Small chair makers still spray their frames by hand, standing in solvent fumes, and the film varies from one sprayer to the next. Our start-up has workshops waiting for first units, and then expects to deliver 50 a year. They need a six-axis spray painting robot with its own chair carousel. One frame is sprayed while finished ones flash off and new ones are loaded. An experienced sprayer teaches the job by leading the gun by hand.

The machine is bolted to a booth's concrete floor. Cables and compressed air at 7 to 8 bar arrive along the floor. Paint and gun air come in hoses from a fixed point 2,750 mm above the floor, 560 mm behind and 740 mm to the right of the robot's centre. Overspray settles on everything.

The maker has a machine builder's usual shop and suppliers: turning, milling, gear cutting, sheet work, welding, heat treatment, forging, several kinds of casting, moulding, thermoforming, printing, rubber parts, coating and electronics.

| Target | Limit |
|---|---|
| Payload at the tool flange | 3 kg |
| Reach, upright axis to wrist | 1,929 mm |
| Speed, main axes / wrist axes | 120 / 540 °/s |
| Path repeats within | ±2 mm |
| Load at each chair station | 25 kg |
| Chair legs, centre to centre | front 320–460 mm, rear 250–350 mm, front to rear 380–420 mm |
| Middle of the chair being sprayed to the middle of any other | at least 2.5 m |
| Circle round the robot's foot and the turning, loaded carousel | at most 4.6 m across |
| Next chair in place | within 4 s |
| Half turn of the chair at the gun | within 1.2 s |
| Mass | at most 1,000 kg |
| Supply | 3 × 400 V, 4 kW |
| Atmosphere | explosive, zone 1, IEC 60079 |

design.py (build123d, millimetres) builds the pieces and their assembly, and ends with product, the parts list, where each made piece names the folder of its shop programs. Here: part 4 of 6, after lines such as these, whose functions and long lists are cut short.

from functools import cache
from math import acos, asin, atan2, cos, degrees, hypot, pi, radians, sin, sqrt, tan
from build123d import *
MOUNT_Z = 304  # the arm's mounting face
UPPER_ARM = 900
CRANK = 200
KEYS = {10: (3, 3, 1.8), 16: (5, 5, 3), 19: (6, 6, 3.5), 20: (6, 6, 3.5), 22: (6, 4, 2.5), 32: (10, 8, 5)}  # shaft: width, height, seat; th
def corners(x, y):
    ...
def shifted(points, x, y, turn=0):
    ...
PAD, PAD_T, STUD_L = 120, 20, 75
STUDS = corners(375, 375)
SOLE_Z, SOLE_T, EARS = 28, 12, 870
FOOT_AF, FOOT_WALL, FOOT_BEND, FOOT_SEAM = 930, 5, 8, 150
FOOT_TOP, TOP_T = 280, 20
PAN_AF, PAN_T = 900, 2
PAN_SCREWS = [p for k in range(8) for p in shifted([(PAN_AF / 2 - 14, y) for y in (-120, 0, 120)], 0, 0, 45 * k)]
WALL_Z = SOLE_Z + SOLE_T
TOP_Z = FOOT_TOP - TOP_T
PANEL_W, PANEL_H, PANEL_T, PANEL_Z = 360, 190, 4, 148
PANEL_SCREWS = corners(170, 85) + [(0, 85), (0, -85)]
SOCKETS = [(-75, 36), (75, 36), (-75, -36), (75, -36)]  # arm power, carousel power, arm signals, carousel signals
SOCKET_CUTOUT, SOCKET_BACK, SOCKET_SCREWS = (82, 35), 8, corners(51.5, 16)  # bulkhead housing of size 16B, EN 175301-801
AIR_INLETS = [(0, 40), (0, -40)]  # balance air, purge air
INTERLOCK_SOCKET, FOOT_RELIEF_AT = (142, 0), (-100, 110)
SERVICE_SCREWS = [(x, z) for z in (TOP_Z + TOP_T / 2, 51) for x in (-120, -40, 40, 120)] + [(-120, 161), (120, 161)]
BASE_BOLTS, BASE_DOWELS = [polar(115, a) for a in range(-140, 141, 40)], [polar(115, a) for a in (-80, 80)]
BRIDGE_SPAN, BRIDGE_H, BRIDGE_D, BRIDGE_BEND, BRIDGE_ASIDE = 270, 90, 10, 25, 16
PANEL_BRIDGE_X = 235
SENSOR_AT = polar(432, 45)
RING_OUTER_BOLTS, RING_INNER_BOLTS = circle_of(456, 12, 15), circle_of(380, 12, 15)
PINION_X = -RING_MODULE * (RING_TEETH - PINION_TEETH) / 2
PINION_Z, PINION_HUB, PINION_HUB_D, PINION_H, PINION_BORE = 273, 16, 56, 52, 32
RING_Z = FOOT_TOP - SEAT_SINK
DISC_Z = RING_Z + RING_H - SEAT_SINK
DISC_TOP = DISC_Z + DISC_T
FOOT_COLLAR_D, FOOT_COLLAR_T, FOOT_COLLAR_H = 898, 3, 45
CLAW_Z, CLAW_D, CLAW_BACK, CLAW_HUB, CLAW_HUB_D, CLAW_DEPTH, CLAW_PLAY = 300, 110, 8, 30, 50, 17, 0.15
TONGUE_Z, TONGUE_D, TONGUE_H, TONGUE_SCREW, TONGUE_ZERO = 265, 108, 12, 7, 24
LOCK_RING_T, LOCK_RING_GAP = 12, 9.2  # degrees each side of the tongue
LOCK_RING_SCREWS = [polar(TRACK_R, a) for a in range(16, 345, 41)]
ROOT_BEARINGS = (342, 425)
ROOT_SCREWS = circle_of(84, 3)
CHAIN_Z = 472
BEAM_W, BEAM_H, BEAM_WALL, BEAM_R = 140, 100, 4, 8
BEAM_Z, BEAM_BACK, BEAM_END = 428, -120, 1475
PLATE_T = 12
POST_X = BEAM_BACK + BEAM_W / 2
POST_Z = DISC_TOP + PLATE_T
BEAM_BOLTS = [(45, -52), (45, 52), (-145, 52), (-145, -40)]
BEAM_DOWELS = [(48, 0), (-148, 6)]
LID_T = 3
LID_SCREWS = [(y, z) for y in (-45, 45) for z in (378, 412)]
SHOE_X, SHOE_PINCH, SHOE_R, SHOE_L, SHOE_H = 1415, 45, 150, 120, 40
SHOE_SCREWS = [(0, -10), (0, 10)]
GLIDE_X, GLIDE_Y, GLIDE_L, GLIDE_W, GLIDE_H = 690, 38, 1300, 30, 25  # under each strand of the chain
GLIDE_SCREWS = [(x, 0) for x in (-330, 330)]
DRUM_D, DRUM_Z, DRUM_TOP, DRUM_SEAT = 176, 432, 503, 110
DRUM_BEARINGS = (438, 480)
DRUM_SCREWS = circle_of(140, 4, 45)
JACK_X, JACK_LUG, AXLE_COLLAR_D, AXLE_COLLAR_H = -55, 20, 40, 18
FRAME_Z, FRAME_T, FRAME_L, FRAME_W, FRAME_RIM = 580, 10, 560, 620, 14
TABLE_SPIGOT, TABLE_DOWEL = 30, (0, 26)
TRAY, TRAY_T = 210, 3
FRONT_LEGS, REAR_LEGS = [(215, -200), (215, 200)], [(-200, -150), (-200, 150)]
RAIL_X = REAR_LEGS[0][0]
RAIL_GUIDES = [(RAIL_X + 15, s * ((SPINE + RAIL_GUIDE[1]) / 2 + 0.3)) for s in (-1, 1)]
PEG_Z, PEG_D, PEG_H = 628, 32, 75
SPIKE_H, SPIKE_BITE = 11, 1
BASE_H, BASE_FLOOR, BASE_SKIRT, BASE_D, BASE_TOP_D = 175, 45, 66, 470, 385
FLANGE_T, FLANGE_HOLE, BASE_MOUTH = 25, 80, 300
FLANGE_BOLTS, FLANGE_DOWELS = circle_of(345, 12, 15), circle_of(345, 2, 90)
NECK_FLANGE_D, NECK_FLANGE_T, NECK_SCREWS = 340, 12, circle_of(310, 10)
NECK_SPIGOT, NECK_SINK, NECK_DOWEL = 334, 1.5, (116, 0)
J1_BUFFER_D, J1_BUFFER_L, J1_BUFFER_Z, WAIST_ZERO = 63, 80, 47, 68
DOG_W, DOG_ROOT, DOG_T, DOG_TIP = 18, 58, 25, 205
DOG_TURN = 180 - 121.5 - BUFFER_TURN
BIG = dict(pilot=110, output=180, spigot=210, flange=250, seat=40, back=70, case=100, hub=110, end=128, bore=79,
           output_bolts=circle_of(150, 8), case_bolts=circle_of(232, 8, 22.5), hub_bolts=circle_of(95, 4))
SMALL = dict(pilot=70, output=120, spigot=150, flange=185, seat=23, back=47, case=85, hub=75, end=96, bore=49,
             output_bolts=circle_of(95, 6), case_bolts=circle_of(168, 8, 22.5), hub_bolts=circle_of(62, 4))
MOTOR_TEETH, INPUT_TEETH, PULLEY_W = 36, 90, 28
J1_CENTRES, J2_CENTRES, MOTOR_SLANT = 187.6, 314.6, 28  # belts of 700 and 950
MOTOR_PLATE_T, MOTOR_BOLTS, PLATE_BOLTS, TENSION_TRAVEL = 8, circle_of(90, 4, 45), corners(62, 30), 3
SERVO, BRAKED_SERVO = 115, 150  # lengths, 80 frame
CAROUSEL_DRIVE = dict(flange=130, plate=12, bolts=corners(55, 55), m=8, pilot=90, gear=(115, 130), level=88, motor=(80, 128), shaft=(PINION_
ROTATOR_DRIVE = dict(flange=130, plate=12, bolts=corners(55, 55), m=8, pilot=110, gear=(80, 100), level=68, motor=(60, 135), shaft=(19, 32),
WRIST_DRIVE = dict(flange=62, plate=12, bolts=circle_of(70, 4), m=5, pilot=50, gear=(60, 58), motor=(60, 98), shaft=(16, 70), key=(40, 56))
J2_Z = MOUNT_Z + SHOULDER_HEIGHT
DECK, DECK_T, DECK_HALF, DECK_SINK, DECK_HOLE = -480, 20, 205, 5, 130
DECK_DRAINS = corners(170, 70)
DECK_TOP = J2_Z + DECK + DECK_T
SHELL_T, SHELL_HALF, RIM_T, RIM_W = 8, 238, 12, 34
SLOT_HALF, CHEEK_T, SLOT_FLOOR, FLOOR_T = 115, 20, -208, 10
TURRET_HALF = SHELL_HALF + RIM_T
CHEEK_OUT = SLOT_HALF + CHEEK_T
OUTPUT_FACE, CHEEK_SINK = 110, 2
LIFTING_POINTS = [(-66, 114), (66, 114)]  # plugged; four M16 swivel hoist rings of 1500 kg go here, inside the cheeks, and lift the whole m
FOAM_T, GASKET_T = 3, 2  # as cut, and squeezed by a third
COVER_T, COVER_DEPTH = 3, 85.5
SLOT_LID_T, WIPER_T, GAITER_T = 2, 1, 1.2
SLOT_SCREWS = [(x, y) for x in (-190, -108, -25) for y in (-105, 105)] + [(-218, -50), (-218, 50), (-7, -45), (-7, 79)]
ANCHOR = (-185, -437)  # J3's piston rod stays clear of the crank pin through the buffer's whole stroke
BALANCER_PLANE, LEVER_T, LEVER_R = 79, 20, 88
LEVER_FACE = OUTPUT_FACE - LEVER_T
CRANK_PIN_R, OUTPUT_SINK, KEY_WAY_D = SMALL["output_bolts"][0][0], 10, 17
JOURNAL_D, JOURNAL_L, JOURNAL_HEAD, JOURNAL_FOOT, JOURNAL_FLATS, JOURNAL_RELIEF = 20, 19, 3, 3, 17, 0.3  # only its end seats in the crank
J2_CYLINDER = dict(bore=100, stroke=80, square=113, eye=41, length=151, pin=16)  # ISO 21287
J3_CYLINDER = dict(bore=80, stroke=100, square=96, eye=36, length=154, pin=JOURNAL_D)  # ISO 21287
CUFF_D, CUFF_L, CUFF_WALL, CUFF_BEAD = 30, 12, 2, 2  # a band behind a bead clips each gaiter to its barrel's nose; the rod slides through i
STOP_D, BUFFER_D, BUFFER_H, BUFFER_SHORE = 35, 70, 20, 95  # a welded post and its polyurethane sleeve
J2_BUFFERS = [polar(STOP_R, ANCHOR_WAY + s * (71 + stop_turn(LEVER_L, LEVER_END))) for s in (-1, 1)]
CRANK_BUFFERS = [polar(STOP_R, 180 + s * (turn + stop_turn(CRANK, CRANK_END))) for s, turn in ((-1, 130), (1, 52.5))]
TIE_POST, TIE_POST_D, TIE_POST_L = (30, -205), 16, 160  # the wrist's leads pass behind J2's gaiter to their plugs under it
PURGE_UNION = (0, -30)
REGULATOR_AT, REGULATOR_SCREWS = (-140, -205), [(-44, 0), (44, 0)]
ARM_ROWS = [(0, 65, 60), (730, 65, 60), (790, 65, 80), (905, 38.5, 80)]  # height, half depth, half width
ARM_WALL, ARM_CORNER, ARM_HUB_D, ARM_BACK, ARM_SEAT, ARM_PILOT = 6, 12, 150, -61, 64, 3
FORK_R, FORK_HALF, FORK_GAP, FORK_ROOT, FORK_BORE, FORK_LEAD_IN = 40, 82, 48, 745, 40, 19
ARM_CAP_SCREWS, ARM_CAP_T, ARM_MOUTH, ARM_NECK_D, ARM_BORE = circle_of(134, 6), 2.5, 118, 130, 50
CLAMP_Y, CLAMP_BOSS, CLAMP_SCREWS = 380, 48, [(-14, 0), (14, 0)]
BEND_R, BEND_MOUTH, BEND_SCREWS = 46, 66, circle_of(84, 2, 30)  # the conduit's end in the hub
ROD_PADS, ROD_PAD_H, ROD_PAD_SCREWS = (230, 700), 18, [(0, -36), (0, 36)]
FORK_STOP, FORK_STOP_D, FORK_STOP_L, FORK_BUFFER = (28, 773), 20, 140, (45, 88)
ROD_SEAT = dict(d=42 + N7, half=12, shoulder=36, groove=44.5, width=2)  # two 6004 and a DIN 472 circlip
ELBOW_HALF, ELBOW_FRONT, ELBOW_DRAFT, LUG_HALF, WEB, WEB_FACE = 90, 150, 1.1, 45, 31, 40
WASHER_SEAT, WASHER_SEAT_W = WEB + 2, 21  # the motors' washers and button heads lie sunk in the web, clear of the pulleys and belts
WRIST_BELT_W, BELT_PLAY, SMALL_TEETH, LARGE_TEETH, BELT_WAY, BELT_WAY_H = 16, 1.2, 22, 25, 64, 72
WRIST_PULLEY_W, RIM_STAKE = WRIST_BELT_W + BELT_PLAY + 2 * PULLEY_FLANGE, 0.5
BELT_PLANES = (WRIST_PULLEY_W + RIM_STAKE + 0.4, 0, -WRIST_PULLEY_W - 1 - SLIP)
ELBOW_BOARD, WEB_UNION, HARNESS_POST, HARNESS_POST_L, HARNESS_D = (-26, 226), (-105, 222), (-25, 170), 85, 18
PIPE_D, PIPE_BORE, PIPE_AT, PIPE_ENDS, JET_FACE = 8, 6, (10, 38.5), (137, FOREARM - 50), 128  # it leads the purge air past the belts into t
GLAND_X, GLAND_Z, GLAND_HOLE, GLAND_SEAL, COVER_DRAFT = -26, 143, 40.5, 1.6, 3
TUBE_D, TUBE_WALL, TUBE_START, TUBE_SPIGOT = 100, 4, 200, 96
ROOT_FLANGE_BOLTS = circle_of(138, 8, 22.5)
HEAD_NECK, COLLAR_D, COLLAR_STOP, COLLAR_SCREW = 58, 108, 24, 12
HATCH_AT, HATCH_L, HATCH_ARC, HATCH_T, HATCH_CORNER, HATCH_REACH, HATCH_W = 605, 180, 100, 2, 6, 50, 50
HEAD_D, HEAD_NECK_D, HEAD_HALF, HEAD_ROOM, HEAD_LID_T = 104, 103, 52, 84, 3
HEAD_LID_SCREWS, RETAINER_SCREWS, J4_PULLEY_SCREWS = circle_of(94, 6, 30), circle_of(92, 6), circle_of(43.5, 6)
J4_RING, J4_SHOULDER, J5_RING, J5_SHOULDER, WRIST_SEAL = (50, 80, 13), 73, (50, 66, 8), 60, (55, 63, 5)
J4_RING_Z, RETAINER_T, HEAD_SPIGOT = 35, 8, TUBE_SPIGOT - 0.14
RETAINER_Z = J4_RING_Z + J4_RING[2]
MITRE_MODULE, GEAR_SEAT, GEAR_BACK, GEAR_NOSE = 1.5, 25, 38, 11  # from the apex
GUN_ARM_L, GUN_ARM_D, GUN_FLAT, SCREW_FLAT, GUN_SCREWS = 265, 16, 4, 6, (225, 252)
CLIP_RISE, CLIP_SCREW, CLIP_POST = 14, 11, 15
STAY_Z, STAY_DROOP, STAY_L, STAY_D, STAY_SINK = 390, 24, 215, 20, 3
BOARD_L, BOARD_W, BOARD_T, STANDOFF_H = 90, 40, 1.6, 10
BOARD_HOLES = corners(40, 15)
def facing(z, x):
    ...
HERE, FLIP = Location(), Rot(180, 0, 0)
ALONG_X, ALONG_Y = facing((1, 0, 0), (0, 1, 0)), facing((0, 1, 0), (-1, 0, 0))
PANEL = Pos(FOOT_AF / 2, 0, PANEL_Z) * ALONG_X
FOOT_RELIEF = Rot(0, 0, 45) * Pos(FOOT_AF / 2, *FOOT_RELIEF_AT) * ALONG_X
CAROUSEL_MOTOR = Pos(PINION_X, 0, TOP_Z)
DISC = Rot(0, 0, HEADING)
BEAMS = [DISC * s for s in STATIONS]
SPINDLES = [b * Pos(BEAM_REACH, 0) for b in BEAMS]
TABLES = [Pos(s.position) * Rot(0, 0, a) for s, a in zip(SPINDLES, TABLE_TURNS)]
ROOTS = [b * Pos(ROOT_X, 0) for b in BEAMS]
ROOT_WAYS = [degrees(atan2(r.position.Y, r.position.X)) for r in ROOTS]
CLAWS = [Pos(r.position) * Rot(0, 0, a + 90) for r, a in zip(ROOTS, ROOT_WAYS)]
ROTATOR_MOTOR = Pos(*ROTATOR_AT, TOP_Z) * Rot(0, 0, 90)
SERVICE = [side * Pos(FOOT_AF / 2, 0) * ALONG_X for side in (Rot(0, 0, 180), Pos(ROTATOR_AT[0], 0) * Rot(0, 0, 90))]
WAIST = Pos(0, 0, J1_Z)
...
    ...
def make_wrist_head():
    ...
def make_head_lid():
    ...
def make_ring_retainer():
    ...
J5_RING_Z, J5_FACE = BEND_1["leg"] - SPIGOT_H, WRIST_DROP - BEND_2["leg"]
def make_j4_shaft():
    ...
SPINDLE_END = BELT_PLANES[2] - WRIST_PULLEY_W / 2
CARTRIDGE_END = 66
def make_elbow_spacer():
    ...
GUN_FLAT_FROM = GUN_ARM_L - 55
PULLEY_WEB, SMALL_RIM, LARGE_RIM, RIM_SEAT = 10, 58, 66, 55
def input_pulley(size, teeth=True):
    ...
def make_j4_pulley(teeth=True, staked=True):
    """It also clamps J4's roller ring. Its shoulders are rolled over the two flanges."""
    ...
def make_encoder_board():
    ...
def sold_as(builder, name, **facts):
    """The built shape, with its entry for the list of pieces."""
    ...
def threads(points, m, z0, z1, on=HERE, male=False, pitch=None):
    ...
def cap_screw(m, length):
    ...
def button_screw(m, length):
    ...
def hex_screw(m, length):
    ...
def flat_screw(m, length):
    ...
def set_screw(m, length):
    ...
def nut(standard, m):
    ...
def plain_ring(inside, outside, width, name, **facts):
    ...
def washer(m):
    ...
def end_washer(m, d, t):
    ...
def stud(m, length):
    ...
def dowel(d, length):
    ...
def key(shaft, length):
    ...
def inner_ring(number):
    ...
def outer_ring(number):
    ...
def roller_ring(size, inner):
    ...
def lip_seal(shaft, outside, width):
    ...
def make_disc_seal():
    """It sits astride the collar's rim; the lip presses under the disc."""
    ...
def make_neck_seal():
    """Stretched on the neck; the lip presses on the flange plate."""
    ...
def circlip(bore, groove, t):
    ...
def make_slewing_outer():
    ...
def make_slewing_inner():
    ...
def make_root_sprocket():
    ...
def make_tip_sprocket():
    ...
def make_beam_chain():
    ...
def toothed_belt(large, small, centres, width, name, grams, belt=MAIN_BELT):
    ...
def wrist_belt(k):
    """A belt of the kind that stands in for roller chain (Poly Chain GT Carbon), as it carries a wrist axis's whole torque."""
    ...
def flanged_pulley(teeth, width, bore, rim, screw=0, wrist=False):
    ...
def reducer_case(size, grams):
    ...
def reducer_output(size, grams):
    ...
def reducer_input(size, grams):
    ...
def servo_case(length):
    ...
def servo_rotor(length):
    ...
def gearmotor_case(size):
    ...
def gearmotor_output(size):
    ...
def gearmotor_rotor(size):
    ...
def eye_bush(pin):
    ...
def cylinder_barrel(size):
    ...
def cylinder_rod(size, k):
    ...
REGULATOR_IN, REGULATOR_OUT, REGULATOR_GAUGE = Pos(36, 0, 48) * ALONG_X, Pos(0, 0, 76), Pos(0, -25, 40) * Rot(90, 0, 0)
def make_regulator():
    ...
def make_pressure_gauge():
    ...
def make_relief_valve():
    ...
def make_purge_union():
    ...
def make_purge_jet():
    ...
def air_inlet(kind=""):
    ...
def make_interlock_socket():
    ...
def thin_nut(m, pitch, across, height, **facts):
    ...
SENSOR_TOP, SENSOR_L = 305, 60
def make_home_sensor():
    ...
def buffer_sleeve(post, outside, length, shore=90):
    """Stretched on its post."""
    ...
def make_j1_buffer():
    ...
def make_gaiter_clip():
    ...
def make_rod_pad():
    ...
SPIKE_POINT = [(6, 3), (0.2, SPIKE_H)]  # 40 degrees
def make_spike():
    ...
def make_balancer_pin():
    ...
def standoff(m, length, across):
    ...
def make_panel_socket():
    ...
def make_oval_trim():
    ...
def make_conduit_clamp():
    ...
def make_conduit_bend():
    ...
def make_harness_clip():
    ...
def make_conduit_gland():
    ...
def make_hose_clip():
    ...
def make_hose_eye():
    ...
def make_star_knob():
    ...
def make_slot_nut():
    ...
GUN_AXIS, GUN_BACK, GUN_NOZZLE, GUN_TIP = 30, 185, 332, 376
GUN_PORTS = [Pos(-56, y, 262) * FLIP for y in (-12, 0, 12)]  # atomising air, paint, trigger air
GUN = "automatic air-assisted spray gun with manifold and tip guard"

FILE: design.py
def make_spray_gun():
    axis = Pos(GUN_AXIS, 0)
    with BuildPart() as p:
        boss(oblong(48, 42, 7, GUN_FLAT + 24, 0), GUN_FLAT_FROM + 2, 300)
        turned(stepped((24, GUN_BACK, 196), (40, 196, 214), (30, 214, 312), (42, 312, GUN_NOZZLE)), edge=2, on=axis)
        boss(wrapped([(-59, 279, 5), (9, 279, 5), (9, 314, 5), (-59, 282, 5)]), -19, 19, Rot(90, 0, 0))  # a hose that meets its slanted front slides off
        for port in GUN_PORTS:
            boss(hexagon(11), -12, 0, port)
        holes([(0, z) for z in GUN_SCREWS], 5, GUN_FLAT, GUN_FLAT + 10, ALONG_X)
    return sold_as(p, GUN, material="stainless steel 304", finish="stainless steel", grams=720, threads=threads([(0, z) for z in GUN_SCREWS], 5, GUN_FLAT, GUN_FLAT + 10, ALONG_X))


def make_tip_guard():
    with BuildPart() as p:
        turned([(38, GUN_NOZZLE), (38, 348), (30, 354), (40, GUN_TIP)], [(2, GUN_NOZZLE), (2, 352), (18, 354), (32, GUN_TIP)], 0, Pos(GUN_AXIS, 0))
        pocket(oblong(18, 60, 2, GUN_AXIS, 0), 358, GUN_TIP)
    return sold_as(p, GUN, material="acetal (POM)", finish="#e3cf2c plastic", grams=25)


@cache
def chair_frame():
    """The work: a ladder-back chair frame, not yet seated."""
    (front_x, front_y), (rear_x, rear_y) = FRONT_LEGS[1], REAR_LEGS[1]
    section = lambda x, y, z, w, d: Pos(x, y, z) * outline([(u * (w / 2 - a), v * (d / 2 - 6 + a)) for u, v in corners(1, 1) for a in ((0, 6) if u == v else (6, 0))])
    rear = [(0, 0, 30), (11, 110, 34), (18, 220, 38), (20, 445, 42), (11, 555, 40), (-4, 660, 38), (-27, 775, 35), (-55, 890, 32)]  # forward, height, depth
    front = [(0, 0, 30), (-12, 80, 33), (-20, 160, 36), (-25, 330, 42), (-25, 475, 42)]
    posts = [(front_x - 24, -front_y), (front_x - 24, front_y), (rear_x + 19, rear_y), (rear_x + 19, -rear_y)]
    with BuildPart() as p:
        for s in (-1, 1):
            loft([section(rear_x + x, s * rear_y, z, w, 32) for x, z, w in rear], ruled=True)
            loft([section(front_x + x, s * front_y, z, w, w) for x, z, w in front], ruled=True)
        for a, b, levels in zip(posts, posts[1:] + posts[:1], ((290,), (205, 310), (260,), (205, 310))):
            with BuildSketch(Pos(*a) * facing((b[0] - a[0], b[1] - a[1], 0), (0, 0, 1))):
                add([oblong(34, 18, 6, 445)] + [oblong(26 if a == posts[0] else 18, 16, 7, z) for z in levels])
            extrude(amount=hypot(b[0] - a[0], b[1] - a[1]))
        with BuildSketch(*(Pos(rear_x + x - 6, 0, z) * ALONG_X for x, z in ((8, 578), (-12, 700), (-41, 832)))):
            with BuildLine():
                ThreePointArc((-rear_y, 18), (0, 38), (rear_y, 18))
                Line((rear_y, 18), (rear_y, -28))
                ThreePointArc((rear_y, -28), (0, -16), (-rear_y, -28))
                Line((-rear_y, -28), (-rear_y, 18))
            make_face()
        extrude(amount=12)
        bored(FRONT_LEGS + REAR_LEGS, [(0, 3), *SPIKE_POINT, (0, SPIKE_H)], SPIKE_BITE - SPIKE_H, 1, HERE)  # the spikes' own dents
    return p


def make_chair(finish):
    return sold_as(chair_frame(), "beech chair frame, the work being painted", material="beech", finish=finish, prop=True, grams=3800)


# ======== Placing
COPIES, BOUGHT = {}, {}


def copies(name, bodies, part, places):
    """Copies of a piece, shared out evenly among the bodies that carry them."""
    places = places if isinstance(places, list) else [places]
    bodies = [bodies] if isinstance(bodies, str) else bodies
    if hasattr(part, "entry"):
        BOUGHT[name] = part.entry
    for k, place in enumerate(places):
        COPIES[f"{name}-{k + 1}"] = (bodies[k * len(bodies) // len(places)], place)
    return [Part(part.wrapped.Moved(place.wrapped)) for place in places]


def at(frames, z=0, points=CENTRE, then=HERE):
    """Places at these points and this height in each frame."""
    return [f * Pos(x, y, level) * then for f in (frames if isinstance(frames, list) else [frames]) for level in (z if isinstance(z, tuple) else (z,)) for x, y in points]


def in_keyseat(shaft):
    return ALONG_X * Pos(0, 0, shaft / 2 - KEYS[shaft][2])


def on_key(shaft, length):
    return in_keyseat(shaft) * Pos(0, 0, KEYS[shaft][1] + length)


def point(frame, x=0, y=0, z=0):
    return [round(v, 3) for v in (frame * Pos(x, y, z)).position]


def way(frame, x=0, y=0, z=1):
    return [round(v, 6) for v in ((frame * Pos(x, y, z)).position - frame.position).normalized()]


if __name__ == "__main__":
    tables, roots = ["table 1", "table 2", "table 3"], ["root shaft 1", "root shaft 2", "root shaft 3"]
    clip_bodies = ["forearm", "forearm", "flange"]
    main_rotors, side_inputs = ["J1 rotor", "J2 rotor", "J3 rotor"], ["J2 input", "J3 input"]
    wrist_outputs, wrist_rotors = ["J4 output", "J5 output", "J6 output"], ["J4 rotor", "J5 rotor", "J6 rotor"]
    shoes = [b * Pos(SHOE_X, 0, CHAIN_Z) * h * Pos(0, BEAM_W / 2 - BEAM_WALL) for b in BEAMS for h in HALVES]
    lids = at(BEAMS, POST_Z, [(BEAM_BACK, 0)], Rot(0, 0, 180) * ALONG_X)
    reliefs = [LEFT * RELIEF_SEAT, FOOT_RELIEF]
    sockets = at(PANEL, PANEL_T, SOCKETS)
    frame_top = FRAME_Z + FRAME_T
    motor_pulleys = at(MAIN_MOTORS, MOTOR_PLATE_T + PULLEY_W / 2)
    wrist_pulleys = [d * Pos(0, 0, WEB_FACE - z) for d, z in zip(WRIST_DRIVES, BELT_PLANES)]
    pins = [s * Pos(*xy) for s, pin in zip(SIDES, BALANCER_PINS) for xy in (ANCHOR, pin)]
    lid_z, output_heads = J2_Z + SLOT_FLOOR + GAITER_T + WIPER_T, OUTPUT_FACE + SMALL["case"] - OUTPUT_SINK
    shaft_ends = at([J4_GEARS, J5, J5_LOWER, J6], GEAR_NOSE, then=FLIP) + at(J4, SPINDLE_END, then=FLIP)
    shaft_bodies = ["J6 drive", "J6 idler", "J6 idler", "flange", "J6 drive"]
    earth_bodies = ["foot", "turret", "upper arm", "forearm", "foot"]
    pivot = ARM * Pos(0, UPPER_ARM)
    hatch = TUBE_AT * Pos(0, 0, HATCH_AT)
    glides = at(BEAMS, BEAM_Z + BEAM_WALL, [(GLIDE_X, s * GLIDE_Y) for s in (-1, 1)])
    jacks = at(SPINDLES, BEAM_Z - PLATE_T - JACK_LUG / 2, then=Rot(0, -90, 0))
    shoulder_stops = at(LEFT, LEVER_FACE + 1, J2_BUFFERS) + at(RIGHT, LEVER_FACE + 1, CRANK_BUFFERS)
    rod_pads = at(ARM * ALONG_X, ARM_ROWS[0][1], [(y, 0) for y in ROD_PADS])
    harness_post = ELBOW * Pos(*HARNESS_POST, WEB_FACE + HARNESS_POST_L)
    small_gears, chair_z = [J4_GEARS, J5, J5_LOWER, J6], PEG_Z + PEG_H + SPIKE_H - SPIKE_BITE
    bridges = [Pos(-BRIDGE_ASIDE, 0, TOP_Z) * Rot(0, 0, 90) * FLIP, Pos(PANEL_BRIDGE_X, 0, TOP_Z) * Rot(0, 0, 90) * FLIP, Pos(0, BRIDGE_ASIDE, DECK_TOP)]

    assembly = Compound(children=[
        *copies("Floor pad", "foot", make_floor_pad(), [Pos(*xy) * Rot(0, 0, 90 * k) for k, xy in enumerate(STUDS)]),  # Floor pad
        *copies("Levelling stud", "foot", stud(16, STUD_L), at(HERE, STUD_L, STUDS)),  # Levelling stud
        *copies("Levelling nut", "foot", nut("ISO4035", 16), at(HERE, PAD_T, STUDS)),  # Levelling nut
        *copies("Foot washer", "foot", washer(16), at(HERE, WALL_Z, STUDS)),  # Foot washer
        *copies("Foot nut", "foot", nut("ISO4032", 16), at(HERE, WALL_Z + 3, STUDS)),  # Foot nut
        *copies("Foot sole", "foot", make_foot_sole(), Pos(0, 0, SOLE_Z)),  # Foot sole
        *copies("Foot pan", "foot", make_foot_pan(), Pos(0, 0, SOLE_Z - PAN_T)),  # Foot pan
        *copies("Pan screw", "foot", button_screw(5, 12), at(HERE, SOLE_Z - PAN_T, PAN_SCREWS, FLIP)),  # Pan screw
        *copies("Foot wall", "foot", make_foot_wall(), Pos(0, 0, WALL_Z)),  # Foot wall
        *copies("Rear wall", "foot", make_rear_wall(), Pos(0, 0, WALL_Z)),  # Rear wall
        *copies("Foot top", "foot", make_foot_top(), Pos(0, 0, TOP_Z)),  # Foot top
        *copies("Tie bridge", ["foot", "foot", "turret"], make_tie_bridge(), bridges),  # Tie bridge
        *copies("Tie tab", ["foot"] * 6 + ["turret"] * 4, make_tie_tab(), TIE_TABS),  # Tie tab
        *copies("Socket panel", "foot", make_socket_panel(), PANEL),  # Socket panel
        *copies("Service lid", "foot", make_service_lid(), SERVICE),  # Service lid
        *copies("Panel screw", "foot", button_screw(5, 10), at(PANEL, PANEL_T, PANEL_SCREWS) + at(SERVICE, PANEL_T, SERVICE_SCREWS)),  # Panel screw
        *copies("Panel socket", "foot", make_panel_socket(), sockets),  # Panel socket
        *copies("Socket screw", "foot", cap_screw(4, 8), at(sockets, 4, SOCKET_SCREWS)),  # Socket screw
        *copies("Air inlet", "foot", air_inlet(", one inlet to two outlets"), at(PANEL, PANEL_T, AIR_INLETS[:1])),  # Air inlet
        *copies("Purge inlet", "foot", air_inlet(), at(PANEL, PANEL_T, AIR_INLETS[1:])),  # Purge inlet
        *copies("Air inlet nut", "foot", thin_nut(16, 1.5, 22, 5, material="brass"), at(PANEL, 0, AIR_INLETS, FLIP)),  # Air inlet nut
        *copies("Interlock socket", "foot", make_interlock_socket(), at(PANEL, PANEL_T, [INTERLOCK_SOCKET])),  # Interlock socket
        *copies("Interlock socket nut", "foot", thin_nut(20, 1.5, 27, 5, material="brass"), at(PANEL, 0, [INTERLOCK_SOCKET], FLIP)),  # Interlock socket nut
        *copies("Earth screw", earth_bodies, cap_screw(5, 8), at(EARTHS, 2)),  # Earth screw
        *copies("Earth lock washer", earth_bodies, plain_ring(5.3, 10, 1, "serrated lock washer DIN 6798 A 5.3", material="spring steel", finish="zinc steel"), at(EARTHS, 1)),  # Earth lock washer
        *copies("Foot collar", "foot", make_foot_collar(), Pos(0, 0, FOOT_TOP)),  # Foot collar
        *copies("Disc seal", "foot", make_disc_seal(), Pos(0, 0, FOOT_TOP + FOOT_COLLAR_H)),  # Disc seal
        *copies("Home sensor", "foot", make_home_sensor(), Pos(*SENSOR_AT, SENSOR_TOP)),  # Home sensor
        *copies("Sensor nut", "foot", thin_nut(12, 1, 17, 4, material="brass"), [Pos(*SENSOR_AT, FOOT_TOP), Pos(*SENSOR_AT, TOP_Z) * FLIP]),  # Sensor nut
        *copies("Carousel gearmotor", "foot", gearmotor_case(CAROUSEL_DRIVE), CAROUSEL_MOTOR),  # Carousel gearmotor
        *copies("Carousel output", "carousel output", gearmotor_output(CAROUSEL_DRIVE), CAROUSEL_MOTOR),  # Carousel output
        *copies("Carousel rotor", "carousel rotor", gearmotor_rotor(CAROUSEL_DRIVE), CAROUSEL_MOTOR),  # Carousel rotor
        *copies("Carousel motor screw", "foot", cap_screw(8, 30), at(CAROUSEL_MOTOR, -CAROUSEL_DRIVE["plate"], CAROUSEL_DRIVE["bolts"], FLIP)),  # Carousel motor screw
        *copies("Carousel key", "carousel output", key(PINION_BORE, CAROUSEL_DRIVE["key"][1]), at(CAROUSEL_MOTOR, CAROUSEL_DRIVE["key"][0], then=in_keyseat(PINION_BORE))),  # Carousel key
        *copies("Carousel pinion", "carousel output", make_carousel_pinion(), Pos(PINION_X, 0, PINION_Z)),  # Carousel pinion
        *copies("Pinion set screw", "carousel output", set_screw(6, 12), Pos(PINION_X - PINION_HUB_D / 2, 0, PINION_Z + PINION_HUB / 2) * Rot(0, -90, 0)),  # Pinion set screw
        *copies("Rotator gearmotor", "foot", gearmotor_case(ROTATOR_DRIVE), ROTATOR_MOTOR),  # Rotator gearmotor
        *copies("Rotator output", "rotator", gearmotor_output(ROTATOR_DRIVE), ROTATOR_MOTOR),  # Rotator output
        *copies("Rotator rotor", "rotator rotor", gearmotor_rotor(ROTATOR_DRIVE), ROTATOR_MOTOR),  # Rotator rotor
        *copies("Rotator motor screw", "foot", cap_screw(8, 30), at(ROTATOR_MOTOR, -ROTATOR_DRIVE["plate"], ROTATOR_DRIVE["bolts"], FLIP)),  # Rotator motor screw
        *copies("Rotator key", "rotator", key(19, ROTATOR_DRIVE["key"][1]), at(ROTATOR_MOTOR, ROTATOR_DRIVE["key"][0], then=in_keyseat(19))),  # Rotator key
        *copies("Rotator tongue", "rotator", make_rotator_tongue(), at(ROTATOR_MOTOR, TONGUE_Z - TOP_Z)),  # Rotator tongue

        *copies("Tongue set screw", "rotator", set_screw(5, 16), at(ROTATOR_MOTOR, TONGUE_Z + TONGUE_SCREW - TOP_Z, then=on_key(19, 16))),  # Tongue set screw
        *copies("Lock ring", "foot", make_lock_ring(), at(Rot(0, 0, ROOT_WAYS[0]), FOOT_TOP)),  # Lock ring
        *copies("Lock ring screw", "foot", flat_screw(6, 25), at(Rot(0, 0, ROOT_WAYS[0]), FOOT_TOP + LOCK_RING_T, LOCK_RING_SCREWS)),  # Lock ring screw
        *copies("Slewing outer ring", "foot", make_slewing_outer(), Pos(0, 0, RING_Z)),  # Slewing outer ring
        *copies("Slewing inner ring", "carousel", make_slewing_inner(), at(DISC, RING_Z)),  # Slewing inner ring
        *copies("Slewing screw", "foot", cap_screw(12, 40), at(HERE, TOP_Z, RING_OUTER_BOLTS, FLIP)),  # Slewing screw
        *copies("Carousel disc", "carousel", make_carousel_disc(), at(DISC, DISC_Z)),  # Carousel disc
        *copies("Disc screw", "carousel", cap_screw(12, 40), at(DISC, DISC_TOP, RING_INNER_BOLTS)),  # Disc screw
        *copies("Home flag", "carousel", hex_screw(8, 45), at(DISC, DISC_TOP, HOME_FLAG)),  # Home flag
        *copies("Root housing", "carousel", make_root_housing(), at(ROOTS, DISC_TOP)),  # Root housing
        *copies("Root screw", "carousel", cap_screw(8, 25), at(ROOTS, DISC_TOP + 10, ROOT_SCREWS)),  # Root screw
        *copies("Root bearing outer", "carousel", outer_ring(6205), at(ROOTS, ROOT_BEARINGS)),  # Root bearing outer
        *copies("Root bearing inner", roots, inner_ring(6205), at(ROOTS, ROOT_BEARINGS)),  # Root bearing inner
        *copies("Root circlip", "carousel", circlip(52, 55, 2), at(ROOTS, ROOT_BEARINGS[1] + 15)),  # Root circlip
        *copies("Root shaft", roots, make_root_shaft(), at(CLAWS, CLAW_Z)),  # Root shaft
        *copies("Root key", roots, key(20, ROOT_KEY_L), at(at(CLAWS, CLAW_Z), ROOT_KEYS, then=in_keyseat(20))),  # Root key
        *copies("Root fork", roots, make_root_fork(), at(CLAWS, CLAW_Z)),  # Root fork
        *copies("Root sprocket", roots, make_root_sprocket(), at(CLAWS, CHAIN_Z)),  # Root sprocket
        *copies("Root washer", roots, end_washer(6, 25, 2), [p * end for p in CLAWS for end in (Pos(0, 0, CLAW_Z) * FLIP, Pos(0, 0, ROOT_HUB[1]))]),  # Root washer
        *copies("Root end screw", roots, button_screw(6, 16), [p * end for p in CLAWS for end in (Pos(0, 0, CLAW_Z - 2) * FLIP, Pos(0, 0, ROOT_HUB[1] + 2))]),  # Root end screw
        *copies("Beam sole", "carousel", make_beam_sole(), at(BEAMS, DISC_TOP)),  # Beam sole
        *copies("Beam post", "carousel", make_beam_post(), at(BEAMS, POST_Z, [(POST_X, 0)])),  # Beam post
        *copies("Beam", "carousel", make_beam(), at(BEAMS, BEAM_Z + BEAM_H / 2)),  # Beam
        *copies("Tip plate", "carousel", make_tip_plate(), at(SPINDLES, BEAM_Z - PLATE_T)),  # Tip plate
        *copies("Beam dowel", "carousel", dowel(10, 24), at(BEAMS, DISC_TOP - 13, BEAM_DOWELS)),  # Beam dowel
        *copies("Beam screw", "carousel", hex_screw(12, 30), at(BEAMS, POST_Z, BEAM_BOLTS)),  # Beam screw
        *copies("Beam lid", "carousel", make_beam_lid(), lids),  # Beam lid
        *copies("Beam lid screw", "carousel", button_screw(5, 8), at(lids, LID_T, shifted(LID_SCREWS, 0, -POST_Z))),  # Beam lid screw
        *copies("Chain shoe", "carousel", make_chain_shoe(), shoes),  # Chain shoe
        *copies("Shoe screw", "carousel", button_screw(5, 12), at(at(shoes, then=ALONG_Y), BEAM_WALL, SHOE_SCREWS)),  # Shoe screw
        *copies("Chain glide", "carousel", make_chain_glide(), glides),  # Chain glide
        *copies("Glide screw", "carousel", button_screw(5, 16), at(glides, -BEAM_WALL, GLIDE_SCREWS, FLIP)),  # Glide screw
        *copies("Beam chain", "carousel", make_beam_chain(), at(BEAMS, CHAIN_Z)),  # Beam chain
        *copies("Drum axle", "carousel", make_drum_axle(), at(SPINDLES, BEAM_Z)),  # Drum axle
        *copies("Axle spacer", "carousel", make_axle_spacer(), at(SPINDLES, BEAM_Z)),  # Axle spacer
        *copies("Axle collar", "carousel", make_axle_collar(), at(SPINDLES, BEAM_Z - PLATE_T, then=FLIP)),  # Axle collar
        *copies("Axle washer", "carousel", washer(12), at(SPINDLES, BEAM_Z - PLATE_T - AXLE_COLLAR_H, then=FLIP)),  # Axle washer
        *copies("Axle screw", "carousel", hex_screw(12, 50), at(SPINDLES, BEAM_Z - PLATE_T - AXLE_COLLAR_H - 2.5, then=FLIP)),  # Axle screw
        *copies("Jack lug", "carousel", make_jack_lug(), at(SPINDLES, BEAM_Z - PLATE_T, [(JACK_X, 0)], FLIP)),  # Jack lug
        *copies("Jack screw", "carousel", hex_screw(8, 70), at(jacks, AXLE_COLLAR_D / 2 + 70)),  # Jack screw
        *copies("Jack nut", "carousel", nut("ISO4032", 8), at(jacks, JACK_LUG / 2 - JACK_X)),  # Jack nut
        *copies("Drum bearing inner", "carousel", inner_ring(6205), at(SPINDLES, DRUM_BEARINGS)),  # Drum bearing inner
        *copies("Drum bearing outer", tables, outer_ring(6205), at(SPINDLES, DRUM_BEARINGS)),  # Drum bearing outer
        *copies("Drum circlip", tables, circlip(52, 55, 2), at(TABLES, DRUM_BEARINGS[1] + 15)),  # Drum circlip
        *copies("Drum", tables, make_drum(), at(TABLES, DRUM_Z)),  # Drum
        *copies("Tip sprocket", tables, make_tip_sprocket(), at(TABLES, CHAIN_Z)),  # Tip sprocket
        *copies("Table hub", tables, make_table_hub(), at(TABLES, HUB_Z)),  # Table hub
        *copies("Drum screw", tables, cap_screw(8, 65), at(TABLES, HUB_Z + HUB_T, DRUM_SCREWS)),  # Drum screw
        *copies("Table dowel", tables, dowel(8, 20), at(TABLES, FRAME_Z - 11, [TABLE_DOWEL])),  # Table dowel
        *copies("Fixture frame", tables, make_fixture_frame(), at(TABLES, FRAME_Z)),  # Fixture frame
        *copies("Fixture tray", tables, make_fixture_tray(), at(TABLES, frame_top, TRAY_AT)),  # Fixture tray
        *copies("Fixture cap", tables, make_fixture_cap(), at(TABLES, frame_top)),  # Fixture cap
        *copies("Fixture screw", tables, cap_screw(12, 55), at(TABLES, frame_top + CAP_H)),  # Fixture screw
        *copies("Fixture rail", tables, make_fixture_rail(), at(TABLES, frame_top, [(RAIL_X, 0)])),  # Fixture rail
        *copies("Rail guide", tables, make_rail_guide(), at(TABLES, frame_top, RAIL_GUIDES, FLIP)),  # Rail guide
        *copies("Knob collar", tables, make_knob_collar(), at(TABLES, frame_top + FRAME_T, [(RAIL_X, 0)])),  # Knob collar
        *copies("Star knob", tables, make_star_knob(), at(TABLES, frame_top + FRAME_T + KNOB_COLLAR, [(RAIL_X, 0)])),  # Star knob
        *copies("Slot nut", tables, make_slot_nut(), at(TABLES, FRAME_Z, [(RAIL_X, 0)])),  # Slot nut
        *copies("Peg foot", tables, make_peg_foot(), at(TABLES, frame_top + TRAY_T, FRONT_LEGS)),  # Peg foot
        *copies("Peg block", tables, make_peg_block(), at(TABLES, frame_top + FRAME_T, REAR_LEGS)),  # Peg block
        *copies("Peg", tables, make_peg(), at(TABLES, PEG_Z, FRONT_LEGS + REAR_LEGS)),  # Peg
        *copies("Spike", tables, make_spike(), at(TABLES, PEG_Z + PEG_H, FRONT_LEGS + REAR_LEGS)),  # Spike
        *copies("Peg screw", tables, button_screw(8, 50), at(TABLES, frame_top, FRONT_LEGS + REAR_LEGS, FLIP)),  # Peg screw
        *copies("Stained chair", tables[0], make_chair("#3b2618 paint"), at(TABLES[0], chair_z)),  # Stained chair
        *copies("Raw chair", tables[1:], make_chair("maple"), at(TABLES[1:], chair_z)),  # Raw chair
        *copies("Centre pad", "foot", make_centre_pad(), Pos(0, 0, FOOT_TOP)),  # Centre pad
        *copies("Robot base", "foot", make_robot_base(), Pos(0, 0, MOUNT_Z)),  # Robot base
        *copies("Pad dowel", "foot", dowel(10, 24), at(HERE, MOUNT_Z - 13, BASE_DOWELS)),  # Pad dowel
        *copies("Base screw", "foot", cap_screw(12, 60), at(HERE, MOUNT_Z + BASE_FLOOR - 3, BASE_BOLTS)),  # Base screw
        *copies("Base dowel", "foot", dowel(8, 20), at(HERE, MOUNT_Z + BASE_H - 11, FLANGE_DOWELS)),  # Base dowel
        *copies("Flange plate", "foot", make_flange_plate(), at(WAIST, -FLANGE_T)),  # Flange plate
        *copies("Flange screw", "foot", cap_screw(10, 40), at(WAIST, 0, FLANGE_BOLTS)),  # Flange screw
        *copies("J1 output screw", "foot", cap_screw(10, 40), at(WAIST, -FLANGE_T, BIG["output_bolts"], FLIP)),  # J1 output screw
        *copies("Waist guard", "foot", make_waist_guard(), WAIST),  # Waist guard
        *copies("Waist stop", "foot", make_waist_stop(), WAIST_STOP),  # Waist stop
        *copies("J1 buffer", "foot", make_j1_buffer(), [WAIST_STOP * seat for seat in BUFFER_SEATS]),  # J1 buffer
        *copies("J1 reducer output", "foot", reducer_output(BIG, 14000), WAIST),  # J1 reducer output
        *copies("J1 reducer case", "turret", reducer_case(BIG, 13000), WAIST),  # J1 reducer case
        *copies("J1 reducer input", "J1 input", reducer_input(BIG, 4500), WAIST),  # J1 reducer input
        *copies("Neck", "turret", make_neck(), WAIST),  # Neck
        *copies("Neck flange", "turret", make_neck_flange(), at(WAIST, NECK_TOP - NECK_FLANGE_T)),  # Neck flange
        *copies("Neck screw", "turret", cap_screw(8, 22), at(WAIST, NECK_TOP - NECK_FLANGE_T, NECK_SCREWS, FLIP)),  # Neck screw
        *copies("Neck dowel", "turret", dowel(8, 20), at(WAIST, NECK_TOP - 11, [NECK_DOWEL])),  # Neck dowel
        *copies("Neck seal", "turret", make_neck_seal(), WAIST),  # Neck seal
        *copies("Deck", "turret", make_deck(), Pos(0, 0, DECK_TOP - DECK_T)),  # Deck
        *copies("Deck screw", "turret", cap_screw(8, 65), at(HERE, DECK_TOP - DECK_SINK, BIG["case_bolts"])),  # Deck screw
        *copies("Drain plug", "turret", hex_screw(8, 12), at(HERE, DECK_TOP - DECK_T, DECK_DRAINS, FLIP)),  # Drain plug
        *copies("Stop dog", "turret", make_stop_dog(), at([WAIST * Pos(0, 0, J1_BUFFER_Z) * side * Rot(0, 0, DOG_TURN) for side in (HERE, FLIP)], -DOG_T / 2)),  # Stop dog
        *copies("Cheek", "turret", make_cheek(), at(SIDES, SLOT_HALF)),  # Cheek
        *copies("Lifting plug", "turret", set_screw(16, 16), at(SIDES, SLOT_HALF, LIFTING_POINTS, FLIP)),  # Lifting plug
        *copies("Anchor boss", "turret", make_anchor_boss(), at(SIDES, LEVER_FACE, [ANCHOR])),  # Anchor boss
        *copies("Tie post", "turret", make_tie_post(), at(LEFT, CHEEK_OUT, [TIE_POST])),  # Tie post
        *copies("Plug bracket", "turret", make_plug_bracket(), BRACKET),  # Plug bracket
        *copies("Slot floor", "turret", make_slot_floor(), Pos(0, 0, J2_Z + SLOT_FLOOR - FLOOR_T)),  # Slot floor
        *copies("Turret shell", "turret", make_turret_shell(), RIGHT),  # Turret shell
        *copies("Rear shell", "turret", make_rear_shell(), LEFT),  # Rear shell
        *copies("Turret rim", "turret", make_turret_rim(), at(SIDES, SHELL_HALF)),  # Turret rim
        *copies("Relief valve", ["turret", "foot"], make_relief_valve(), reliefs),  # Relief valve
        *copies("Relief valve nut", ["turret", "foot"], thin_nut(20, 1.5, 27, 5, material="brass"), at(reliefs[0], -SHELL_T, then=FLIP) + at(reliefs[1], -FOOT_WALL, then=FLIP)),  # Relief valve nut
        *copies("Rod gaiter", "turret", make_rod_gaiter(), GAITERS),  # Rod gaiter
        *copies("Gaiter clip", ["J2 barrel", "J3 barrel"], make_gaiter_clip(), at([b * nose for b, nose in zip(BALANCERS, NOSES)], CUFF_BEAD)),  # Gaiter clip
        *copies("Rod wiper", "turret", make_rod_wiper(), at(HALVES, lid_z - WIPER_T)),  # Rod wiper
        *copies("Slot lid", "turret", make_slot_lid(), at(HALVES, lid_z)),  # Slot lid
        *copies("Slot lid screw", "turret", button_screw(5, 12), at(HALVES, lid_z + SLOT_LID_T, SLOT_SCREWS)),  # Slot lid screw
        *copies("Shoulder gasket", "turret", make_shoulder_gasket(), at(SIDES, TURRET_HALF)),  # Shoulder gasket
        *copies("Shoulder cover", "turret", make_shoulder_cover(), at(SIDES, TURRET_HALF + GASKET_T)),  # Shoulder cover
        *copies("Shoulder cover screw", "turret", button_screw(5, 10), at(SIDES, TURRET_HALF + GASKET_T + COVER_T, COVER_SCREWS)),  # Shoulder cover screw
        *copies("Shoulder stop", "turret", make_shoulder_stop(), shoulder_stops),  # Shoulder stop
        *copies("Shoulder buffer", "turret", buffer_sleeve(STOP_D, BUFFER_D, BUFFER_H, BUFFER_SHORE), shoulder_stops),  # Shoulder buffer
        *copies("Shoulder reducer case", "turret", reducer_case(SMALL, 5200), REDUCERS),  # Shoulder reducer case
        *copies("Shoulder reducer output", ["upper arm", "crank"], reducer_output(SMALL, 5600), at([ARM, CRANK_AT], OUTPUT_FACE)),  # Shoulder reducer output
        *copies("Shoulder reducer input", side_inputs, reducer_input(SMALL, 1700), SIDE_INPUTS),  # Shoulder reducer input
        *copies("Reducer screw", "turret", cap_screw(8, 40), at(REDUCERS, SMALL["back"], SMALL["case_bolts"])),  # Reducer screw
        *copies("J1 input pulley", "J1 input", input_pulley(BIG), at(WAIST, BIG["end"])),  # J1 input pulley
        *copies("Shoulder input pulley", side_inputs, input_pulley(SMALL), at(SIDE_INPUTS, SMALL["end"])),  # Shoulder input pulley
        *copies("Input pulley screw", ["J1 input"] + side_inputs, cap_screw(5, 20), at(WAIST, BIG["end"] + PULLEY_WEB, BIG["hub_bolts"]) + at(SIDE_INPUTS, SMALL["end"] + PULLEY_WEB, SMALL["hub_bolts"])),  # Input pulley screw
        *copies("J1 motor", "turret", servo_case(SERVO), J1_MOTOR),  # J1 motor
        *copies("J1 motor rotor", "J1 rotor", servo_rotor(SERVO), J1_MOTOR),  # J1 motor rotor
        *copies("Shoulder motor", "turret", servo_case(BRAKED_SERVO), SIDE_CASES),  # Shoulder motor
        *copies("Shoulder motor rotor", main_rotors[1:], servo_rotor(BRAKED_SERVO), SIDE_MOTORS),  # Shoulder motor rotor
        *copies("Motor plate", "turret", make_motor_plate(), MAIN_MOTORS),  # Motor plate
        *copies("Motor screw", "turret", cap_screw(6, 16), at(MAIN_MOTORS, -8, MOTOR_BOLTS, FLIP)),  # Motor screw
        *copies("Short spacer", "turret", make_short_spacer(), at(J1_MOTOR, MOTOR_PLATE_T + SHORT_SPACER, PLATE_BOLTS, FLIP)),  # Short spacer
        *copies("Long spacer", "turret", make_long_spacer(), at(SIDE_MOTORS, -LONG_SPACER, PLATE_BOLTS)),  # Long spacer
        *copies("J1 plate screw", "turret", cap_screw(8, 50), at(J1_MOTOR, 0, PLATE_BOLTS, FLIP)),  # J1 plate screw
        *copies("Shoulder plate screw", "turret", cap_screw(8, 90), at(SIDE_MOTORS, MOTOR_PLATE_T, PLATE_BOLTS)),  # Shoulder plate screw
        *copies("Motor key", main_rotors, key(19, 22), at(motor_pulleys, then=in_keyseat(19))),  # Motor key
        *copies("Motor pulley", main_rotors, flanged_pulley(MOTOR_TEETH, PULLEY_W, 19, 62, 5), motor_pulleys),  # Motor pulley
        *copies("Motor set screw", main_rotors, set_screw(5, 10), at(motor_pulleys, then=on_key(19, 10))),  # Motor set screw
        *copies("J1 belt", "turret", toothed_belt(INPUT_TEETH, MOTOR_TEETH, J1_CENTRES, 25, "toothed belt AT5 700 x 25, steel cord", 60), at(WAIST, BIG["end"] + PULLEY_W / 2, then=Rot(0, 0, 90))),  # J1 belt
        *copies("Shoulder belt", "turret", toothed_belt(INPUT_TEETH, MOTOR_TEETH, J2_CENTRES, 25, "toothed belt AT5 950 x 25, steel cord", 80), at(REDUCERS, SMALL["end"] + PULLEY_W / 2, then=Rot(0, 0, MOTOR_SLANT - 90))),  # Shoulder belt
        *copies("J2 balancer barrel", "J2 barrel", cylinder_barrel(J2_CYLINDER), BALANCERS[0]),  # J2 balancer barrel
        *copies("J2 balancer rod", "J2 piston", cylinder_rod(J2_CYLINDER, 0), BALANCERS[0]),  # J2 balancer rod
        *copies("J3 balancer barrel", "J3 barrel", cylinder_barrel(J3_CYLINDER), BALANCERS[1]),  # J3 balancer barrel
        *copies("J3 balancer rod", "J3 piston", cylinder_rod(J3_CYLINDER, 1), BALANCERS[1]),  # J3 balancer rod
        *copies("Eye bush", ["J2 barrel", "J2 piston", "J3 barrel"], eye_bush(16), at(pins[:3], BALANCER_PLANE - 7.5)),  # Eye bush
        *copies("Journal bush", "J3 piston", eye_bush(JOURNAL_D), at(pins[3], BALANCER_PLANE - 7.5)),  # Journal bush
        *copies("Balancer pin", ["turret", "upper arm", "turret"], make_balancer_pin(), at(pins[:3], BALANCER_PLANE - 8, then=FLIP)),  # Balancer pin
        *copies("Regulator", "turret", make_regulator(), REGULATORS),  # Regulator
        *copies("Regulator screw", "turret", cap_screw(5, 12), at(REGULATORS, 4, REGULATOR_SCREWS)),  # Regulator screw
        *copies("Pressure gauge", "turret", make_pressure_gauge(), at(REGULATORS, then=REGULATOR_GAUGE)),  # Pressure gauge
        *copies("Purge union", ["turret", "forearm"], make_purge_union(), UNIONS),  # Purge union
        *copies("Union nut", ["turret", "forearm"], thin_nut(12, 1, 17, 4, material="brass"), at(BRACKET, 0, [PURGE_UNION], FLIP) + at(ELBOW, WEB + 1, [WEB_UNION], FLIP)),  # Union nut
        *copies("Encoder board", ["turret", "forearm"], make_encoder_board(), BOARDS),  # Encoder board
        *copies("Board standoff", ["turret", "forearm"], standoff(3, STANDOFF_H, 5.5), at(BOARDS, 0, BOARD_HOLES)),  # Board standoff
        *copies("Board screw", ["turret", "forearm"], cap_screw(3, 6), at(BOARDS, BOARD_T, BOARD_HOLES)),  # Board screw
        *copies("Balance lever", "upper arm", make_balance_lever(), at(ARM, LEVER_FACE)),  # Balance lever
        *copies("Shoulder guard", "upper arm", make_shoulder_guard(), at(ARM, OUTPUT_FACE)),  # Shoulder guard
        *copies("Upper arm", "upper arm", make_upper_arm(), ARM),  # Upper arm
        *copies("Arm screw", "upper arm", cap_screw(10, 120), at(ARM, OUTPUT_FACE + SMALL["case"] - OUTPUT_SINK, SMALL["output_bolts"])),  # Arm screw
        *copies("Arm cap", "upper arm", make_arm_cap(), at(ARM, ARM_BACK, then=FLIP)),  # Arm cap
        *copies("Arm cap screw", "upper arm", flat_screw(3, 10), at(ARM, ARM_BACK - ARM_CAP_T, ARM_CAP_SCREWS, FLIP)),  # Arm cap screw
        *copies("Oval trim", "upper arm", make_oval_trim(), ARM),  # Oval trim
        *copies("Conduit clamp", "upper arm", make_conduit_clamp(), ARM * Pos(0, CLAMP_Y)),  # Conduit clamp
        *copies("Conduit clamp screw", "upper arm", button_screw(5, 20), at(ARM * Pos(0, CLAMP_Y), ARM_BACK, CLAMP_SCREWS, FLIP)),  # Conduit clamp screw
        *copies("Conduit bend", "upper arm", make_conduit_bend(), ARM),  # Conduit bend
        *copies("Conduit bend screw", "upper arm", cap_screw(5, 16), at(ARM, ARM_SEAT - 5, BEND_SCREWS, FLIP)),  # Conduit bend screw
        *copies("Rod pad", "upper arm", make_rod_pad(), rod_pads),  # Rod pad
        *copies("Rod pad screw", "upper arm", button_screw(6, 16), at(rod_pads, 4, ROD_PAD_SCREWS)),  # Rod pad screw
        *copies("Fork stop", "upper arm", dowel(FORK_STOP_D, FORK_STOP_L), at(ARM, -FORK_STOP_L / 2, [FORK_STOP])),  # Fork stop
        *copies("Fork buffer", "upper arm", buffer_sleeve(FORK_STOP_D, *FORK_BUFFER), at(ARM, -FORK_BUFFER[1] / 2, [FORK_STOP])),  # Fork buffer
        *copies("Crank", "crank", make_crank(), at(CRANK_AT, LEVER_FACE)),  # Crank
        *copies("Crank screw", "crank", cap_screw(10, 90), at(CRANK_AT, output_heads, SMALL["output_bolts"][1:])),  # Crank screw
        *copies("Crank journal", "crank", make_crank_journal(), at(CRANK_AT, LEVER_FACE, [(CRANK_PIN_R, 0)])),  # Crank journal
        *copies("Journal screw", "crank", cap_screw(10, 110), at(CRANK_AT, output_heads, [(CRANK_PIN_R, 0)])),  # Journal screw
        *copies("Crank pin", "crank", make_crank_pin(), CRANK_AT * Pos(CRANK, 0)),  # Crank pin
        *copies("Rod tube", "rod", make_rod_tube(), ROD_AT),  # Rod tube
        *copies("Rod eye", "rod", make_rod_eye(), ROD_EYES),  # Rod eye
        *copies("Rod bearing outer", "rod", outer_ring(6004), at(ROD_EYES, (-12, 0))),  # Rod bearing outer
        *copies("Rod bearing inner", ["crank", "forearm"], inner_ring(6004), at(ROD_EYES, (-12, 0))),  # Rod bearing inner
        *copies("Rod circlip", "rod", circlip(42, 44.5, 1.75), at(ROD_EYES, 12)),  # Rod circlip
        *copies("Rod pin", "forearm", make_rod_pin(), ROD_EYES[1]),  # Rod pin
        *copies("Rod bush", "forearm", make_rod_bush(), at(ROD_EYES[1], -ROD_SEAT["half"], then=FLIP)),  # Rod bush
        *copies("Rod washer", ["crank", "forearm"], end_washer(12, 27, PIN_WASHER_T), at(ROD_EYES[0], 12) + at(ROD_EYES[1], -ROD_PIN_HALF, then=FLIP)),  # Rod washer
        *copies("Rod nut", ["crank", "forearm"], nut("ISO7040", 12), at(ROD_EYES[0], 12 + PIN_WASHER_T) + at(ROD_EYES[1], -ROD_PIN_HALF - PIN_WASHER_T, then=FLIP)),  # Rod nut
        *copies("Elbow pin", "upper arm", make_elbow_pin(), pivot),  # Elbow pin
        *copies("Elbow bush", "upper arm", make_elbow_bush(), pivot * FLIP),  # Elbow bush
        *copies("Elbow spacer", "upper arm", make_elbow_spacer(), at(pivot, 15 - PIVOT_HALF)),  # Elbow spacer
        *copies("Elbow bearing inner", "upper arm", inner_ring(6205), at(pivot, (-PIVOT_HALF, PIVOT_HALF - 15))),  # Elbow bearing inner

        *copies("Elbow bearing outer", "forearm", outer_ring(6205), at(pivot, (-PIVOT_HALF, PIVOT_HALF - 15))),  # Elbow bearing outer
        *copies("Elbow circlip", "forearm", circlip(52, 55, 2), at(ELBOW, PIVOT_HALF)),  # Elbow circlip
        *copies("Elbow washer", "upper arm", end_washer(16, 40, PIN_WASHER_T), at(pivot * FLIP, FORK_HALF + BUSH_FLANGE)),  # Elbow washer
        *copies("Elbow nut", "upper arm", nut("ISO7040", 16), at(pivot * FLIP, FORK_HALF + BUSH_FLANGE + PIN_WASHER_T)),  # Elbow nut
        *copies("Pivot cap", "upper arm", make_pivot_cap(), at(pivot * FLIP, FORK_HALF + BUSH_FLANGE)),  # Pivot cap
        *copies("Pivot cap screw", "upper arm", cap_screw(5, 60), at(pivot * FLIP, FORK_HALF + BUSH_FLANGE + PIVOT_CAP_H - 10, PIVOT_CAP_SCREWS)),  # Pivot cap screw
        *copies("Elbow housing", "forearm", make_elbow_housing(), ELBOW),  # Elbow housing
        *copies("Elbow gasket", "forearm", make_elbow_gasket(), ELBOW_SIDES),  # Elbow gasket
        *copies("Motor cover", "forearm", make_motor_cover(), at(ELBOW_SIDES[0], GASKET_T)),  # Motor cover
        *copies("Belt cover", "forearm", make_belt_cover(), at(ELBOW_SIDES[1], GASKET_T)),  # Belt cover
        *copies("Elbow cover screw", "forearm", button_screw(4, 12), at(ELBOW_SIDES, GASKET_T + COVER_T, ELBOW_SCREWS)),  # Elbow cover screw
        *copies("Conduit gland", "forearm", make_conduit_gland(), at(GLAND, COVER_T + GLAND_SEAL)),  # Conduit gland
        *copies("Gland seal", "forearm", plain_ring(40, 50, 2, "sealing washer M40 x 2", material="rubber NBR", finish="black rubber"), at(GLAND, COVER_T)),  # Gland seal
        *copies("Gland nut", "forearm", thin_nut(40, 1.5, 48, 6, material="PA6", finish="black plastic"), GLAND * FLIP),  # Gland nut
        *copies("Harness post", "forearm", standoff(6, HARNESS_POST_L, 10), harness_post),  # Harness post
        *copies("Harness clip", "forearm", make_harness_clip(), harness_post),  # Harness clip
        *copies("Harness clip screw", "forearm", button_screw(6, 10), at(harness_post, 2)),  # Harness clip screw
        *copies("Purge jet", "forearm", make_purge_jet(), PURGE_JET),  # Purge jet
        *copies("Purge pipe", "forearm", make_purge_pipe(), at(ELBOW * FORWARD, 0, [PIPE_AT])),  # Purge pipe
        *copies("Wrist gearmotor", "forearm", gearmotor_case(WRIST_DRIVE), WRIST_DRIVES),  # Wrist gearmotor
        *copies("Wrist output", wrist_outputs, gearmotor_output(WRIST_DRIVE), WRIST_DRIVES),  # Wrist output
        *copies("Wrist rotor", wrist_rotors, gearmotor_rotor(WRIST_DRIVE), WRIST_DRIVES),  # Wrist rotor
        *copies("Wrist motor washer", "forearm", plain_ring(5.3, 15, 2, "heavy washer DIN 7349 5.3", material="steel", finish="zinc steel"), at(WRIST_DRIVES, WEB_FACE - WASHER_SEAT, WRIST_DRIVE["bolts"])),  # Wrist motor washer
        *copies("Wrist motor screw", "forearm", button_screw(5, 20), at(WRIST_DRIVES, WEB_FACE - WASHER_SEAT + 2, WRIST_DRIVE["bolts"])),  # Wrist motor screw
        *copies("Wrist motor key", wrist_outputs, key(16, WRIST_DRIVE["key"][1]), at(WRIST_DRIVES, WRIST_DRIVE["key"][0], then=in_keyseat(16))),  # Wrist motor key
        *copies("Wrist motor pulley", wrist_outputs, flanged_pulley(SMALL_TEETH, WRIST_PULLEY_W, 16, SMALL_RIM, 4, wrist=True), wrist_pulleys),  # Wrist motor pulley
        *copies("Wrist set screw", wrist_outputs, set_screw(4, 12), at(wrist_pulleys, then=on_key(16, 12))),  # Wrist set screw
        *copies("J4 belt", "forearm", wrist_belt(0), at(HEAD, BELT_PLANES[0])),  # J4 belt
        *copies("J5 belt", "forearm", wrist_belt(1), at(HEAD, BELT_PLANES[1])),  # J5 belt
        *copies("J6 belt", "forearm", wrist_belt(2), at(HEAD, BELT_PLANES[2])),  # J6 belt
        *copies("Forearm root", "forearm", make_forearm_root(), at(ELBOW * FORWARD, ELBOW_FRONT)),  # Forearm root
        *copies("Forearm screw", "forearm", cap_screw(6, 20), at(ELBOW * FORWARD, ELBOW_FRONT + 10, ROOT_FLANGE_BOLTS)),  # Forearm screw
        *copies("Forearm tube", "forearm", make_forearm_tube(), TUBE_AT),  # Forearm tube
        *copies("Forearm hatch", "forearm", make_forearm_hatch(), hatch),  # Forearm hatch
        *copies("Hatch screw", "forearm", button_screw(3, 6), at([hatch * s for s in HATCH_SEATS], TUBE_D / 2 + HATCH_T)),  # Hatch screw
        *copies("Hose stay", "forearm", make_hose_stay(), TUBE_AT * STAY_SEAT),  # Hose stay
        *copies("Hose eye", "forearm", make_hose_eye(), at(TUBE_AT * STAY_SEAT, STAY_L)),  # Hose eye
        *copies("Hose clip post", clip_bodies, standoff(4, CLIP_POST, 8), HOSE_CLIPS),  # Hose clip post
        *copies("Hose clip", clip_bodies, make_hose_clip(), HOSE_CLIPS),  # Hose clip
        *copies("Hose clip screw", clip_bodies, button_screw(4, 10), at(HOSE_CLIPS, 4)),  # Hose clip screw
        *copies("Forearm collar", "forearm", make_forearm_collar(), COLLAR),  # Forearm collar
        *copies("Collar screw", "forearm", flat_screw(5, 16), at([COLLAR * s for s in COLLAR_SEATS], COLLAR_D / 2)),  # Collar screw
        *copies("Wrist head", "forearm", make_wrist_head(), HEAD),  # Wrist head
        *copies("Head lid", "forearm", make_head_lid(), at(HEAD, -HEAD_HALF, then=FLIP)),  # Head lid
        *copies("Head lid screw", "forearm", flat_screw(3, 10), at(HEAD, -HEAD_HALF - HEAD_LID_T, HEAD_LID_SCREWS, FLIP)),  # Head lid screw
        *copies("J4 roller ring outer", "forearm", roller_ring(J4_RING, False), at(J4, J4_RING_Z)),  # J4 roller ring outer
        *copies("J4 roller ring inner", "wrist 1", roller_ring(J4_RING, True), at(J4, J4_RING_Z)),  # J4 roller ring inner
        *copies("J5 roller ring outer", "wrist 1", roller_ring(J5_RING, False), at(J5, J5_RING_Z)),  # J5 roller ring outer
        *copies("J5 roller ring inner", "wrist 2", roller_ring(J5_RING, True), at(J5, J5_RING_Z)),  # J5 roller ring inner
        *copies("Wrist seal", ["forearm", "wrist 1"], lip_seal(*WRIST_SEAL), at(HEAD, RETAINER_Z + RETAINER_T - 5) + at(J5, CARTRIDGE_END - 5)),  # Wrist seal
        *copies("Ring retainer", "forearm", make_ring_retainer(), at(HEAD, RETAINER_Z)),  # Ring retainer
        *copies("Retainer screw", "forearm", flat_screw(4, 16), at(HEAD, RETAINER_Z + RETAINER_T, RETAINER_SCREWS)),  # Retainer screw
        *copies("J4 shaft", "wrist 1", make_j4_shaft(), J4),  # J4 shaft
        *copies("J4 pulley", "wrist 1", make_j4_pulley(), J4),  # J4 pulley
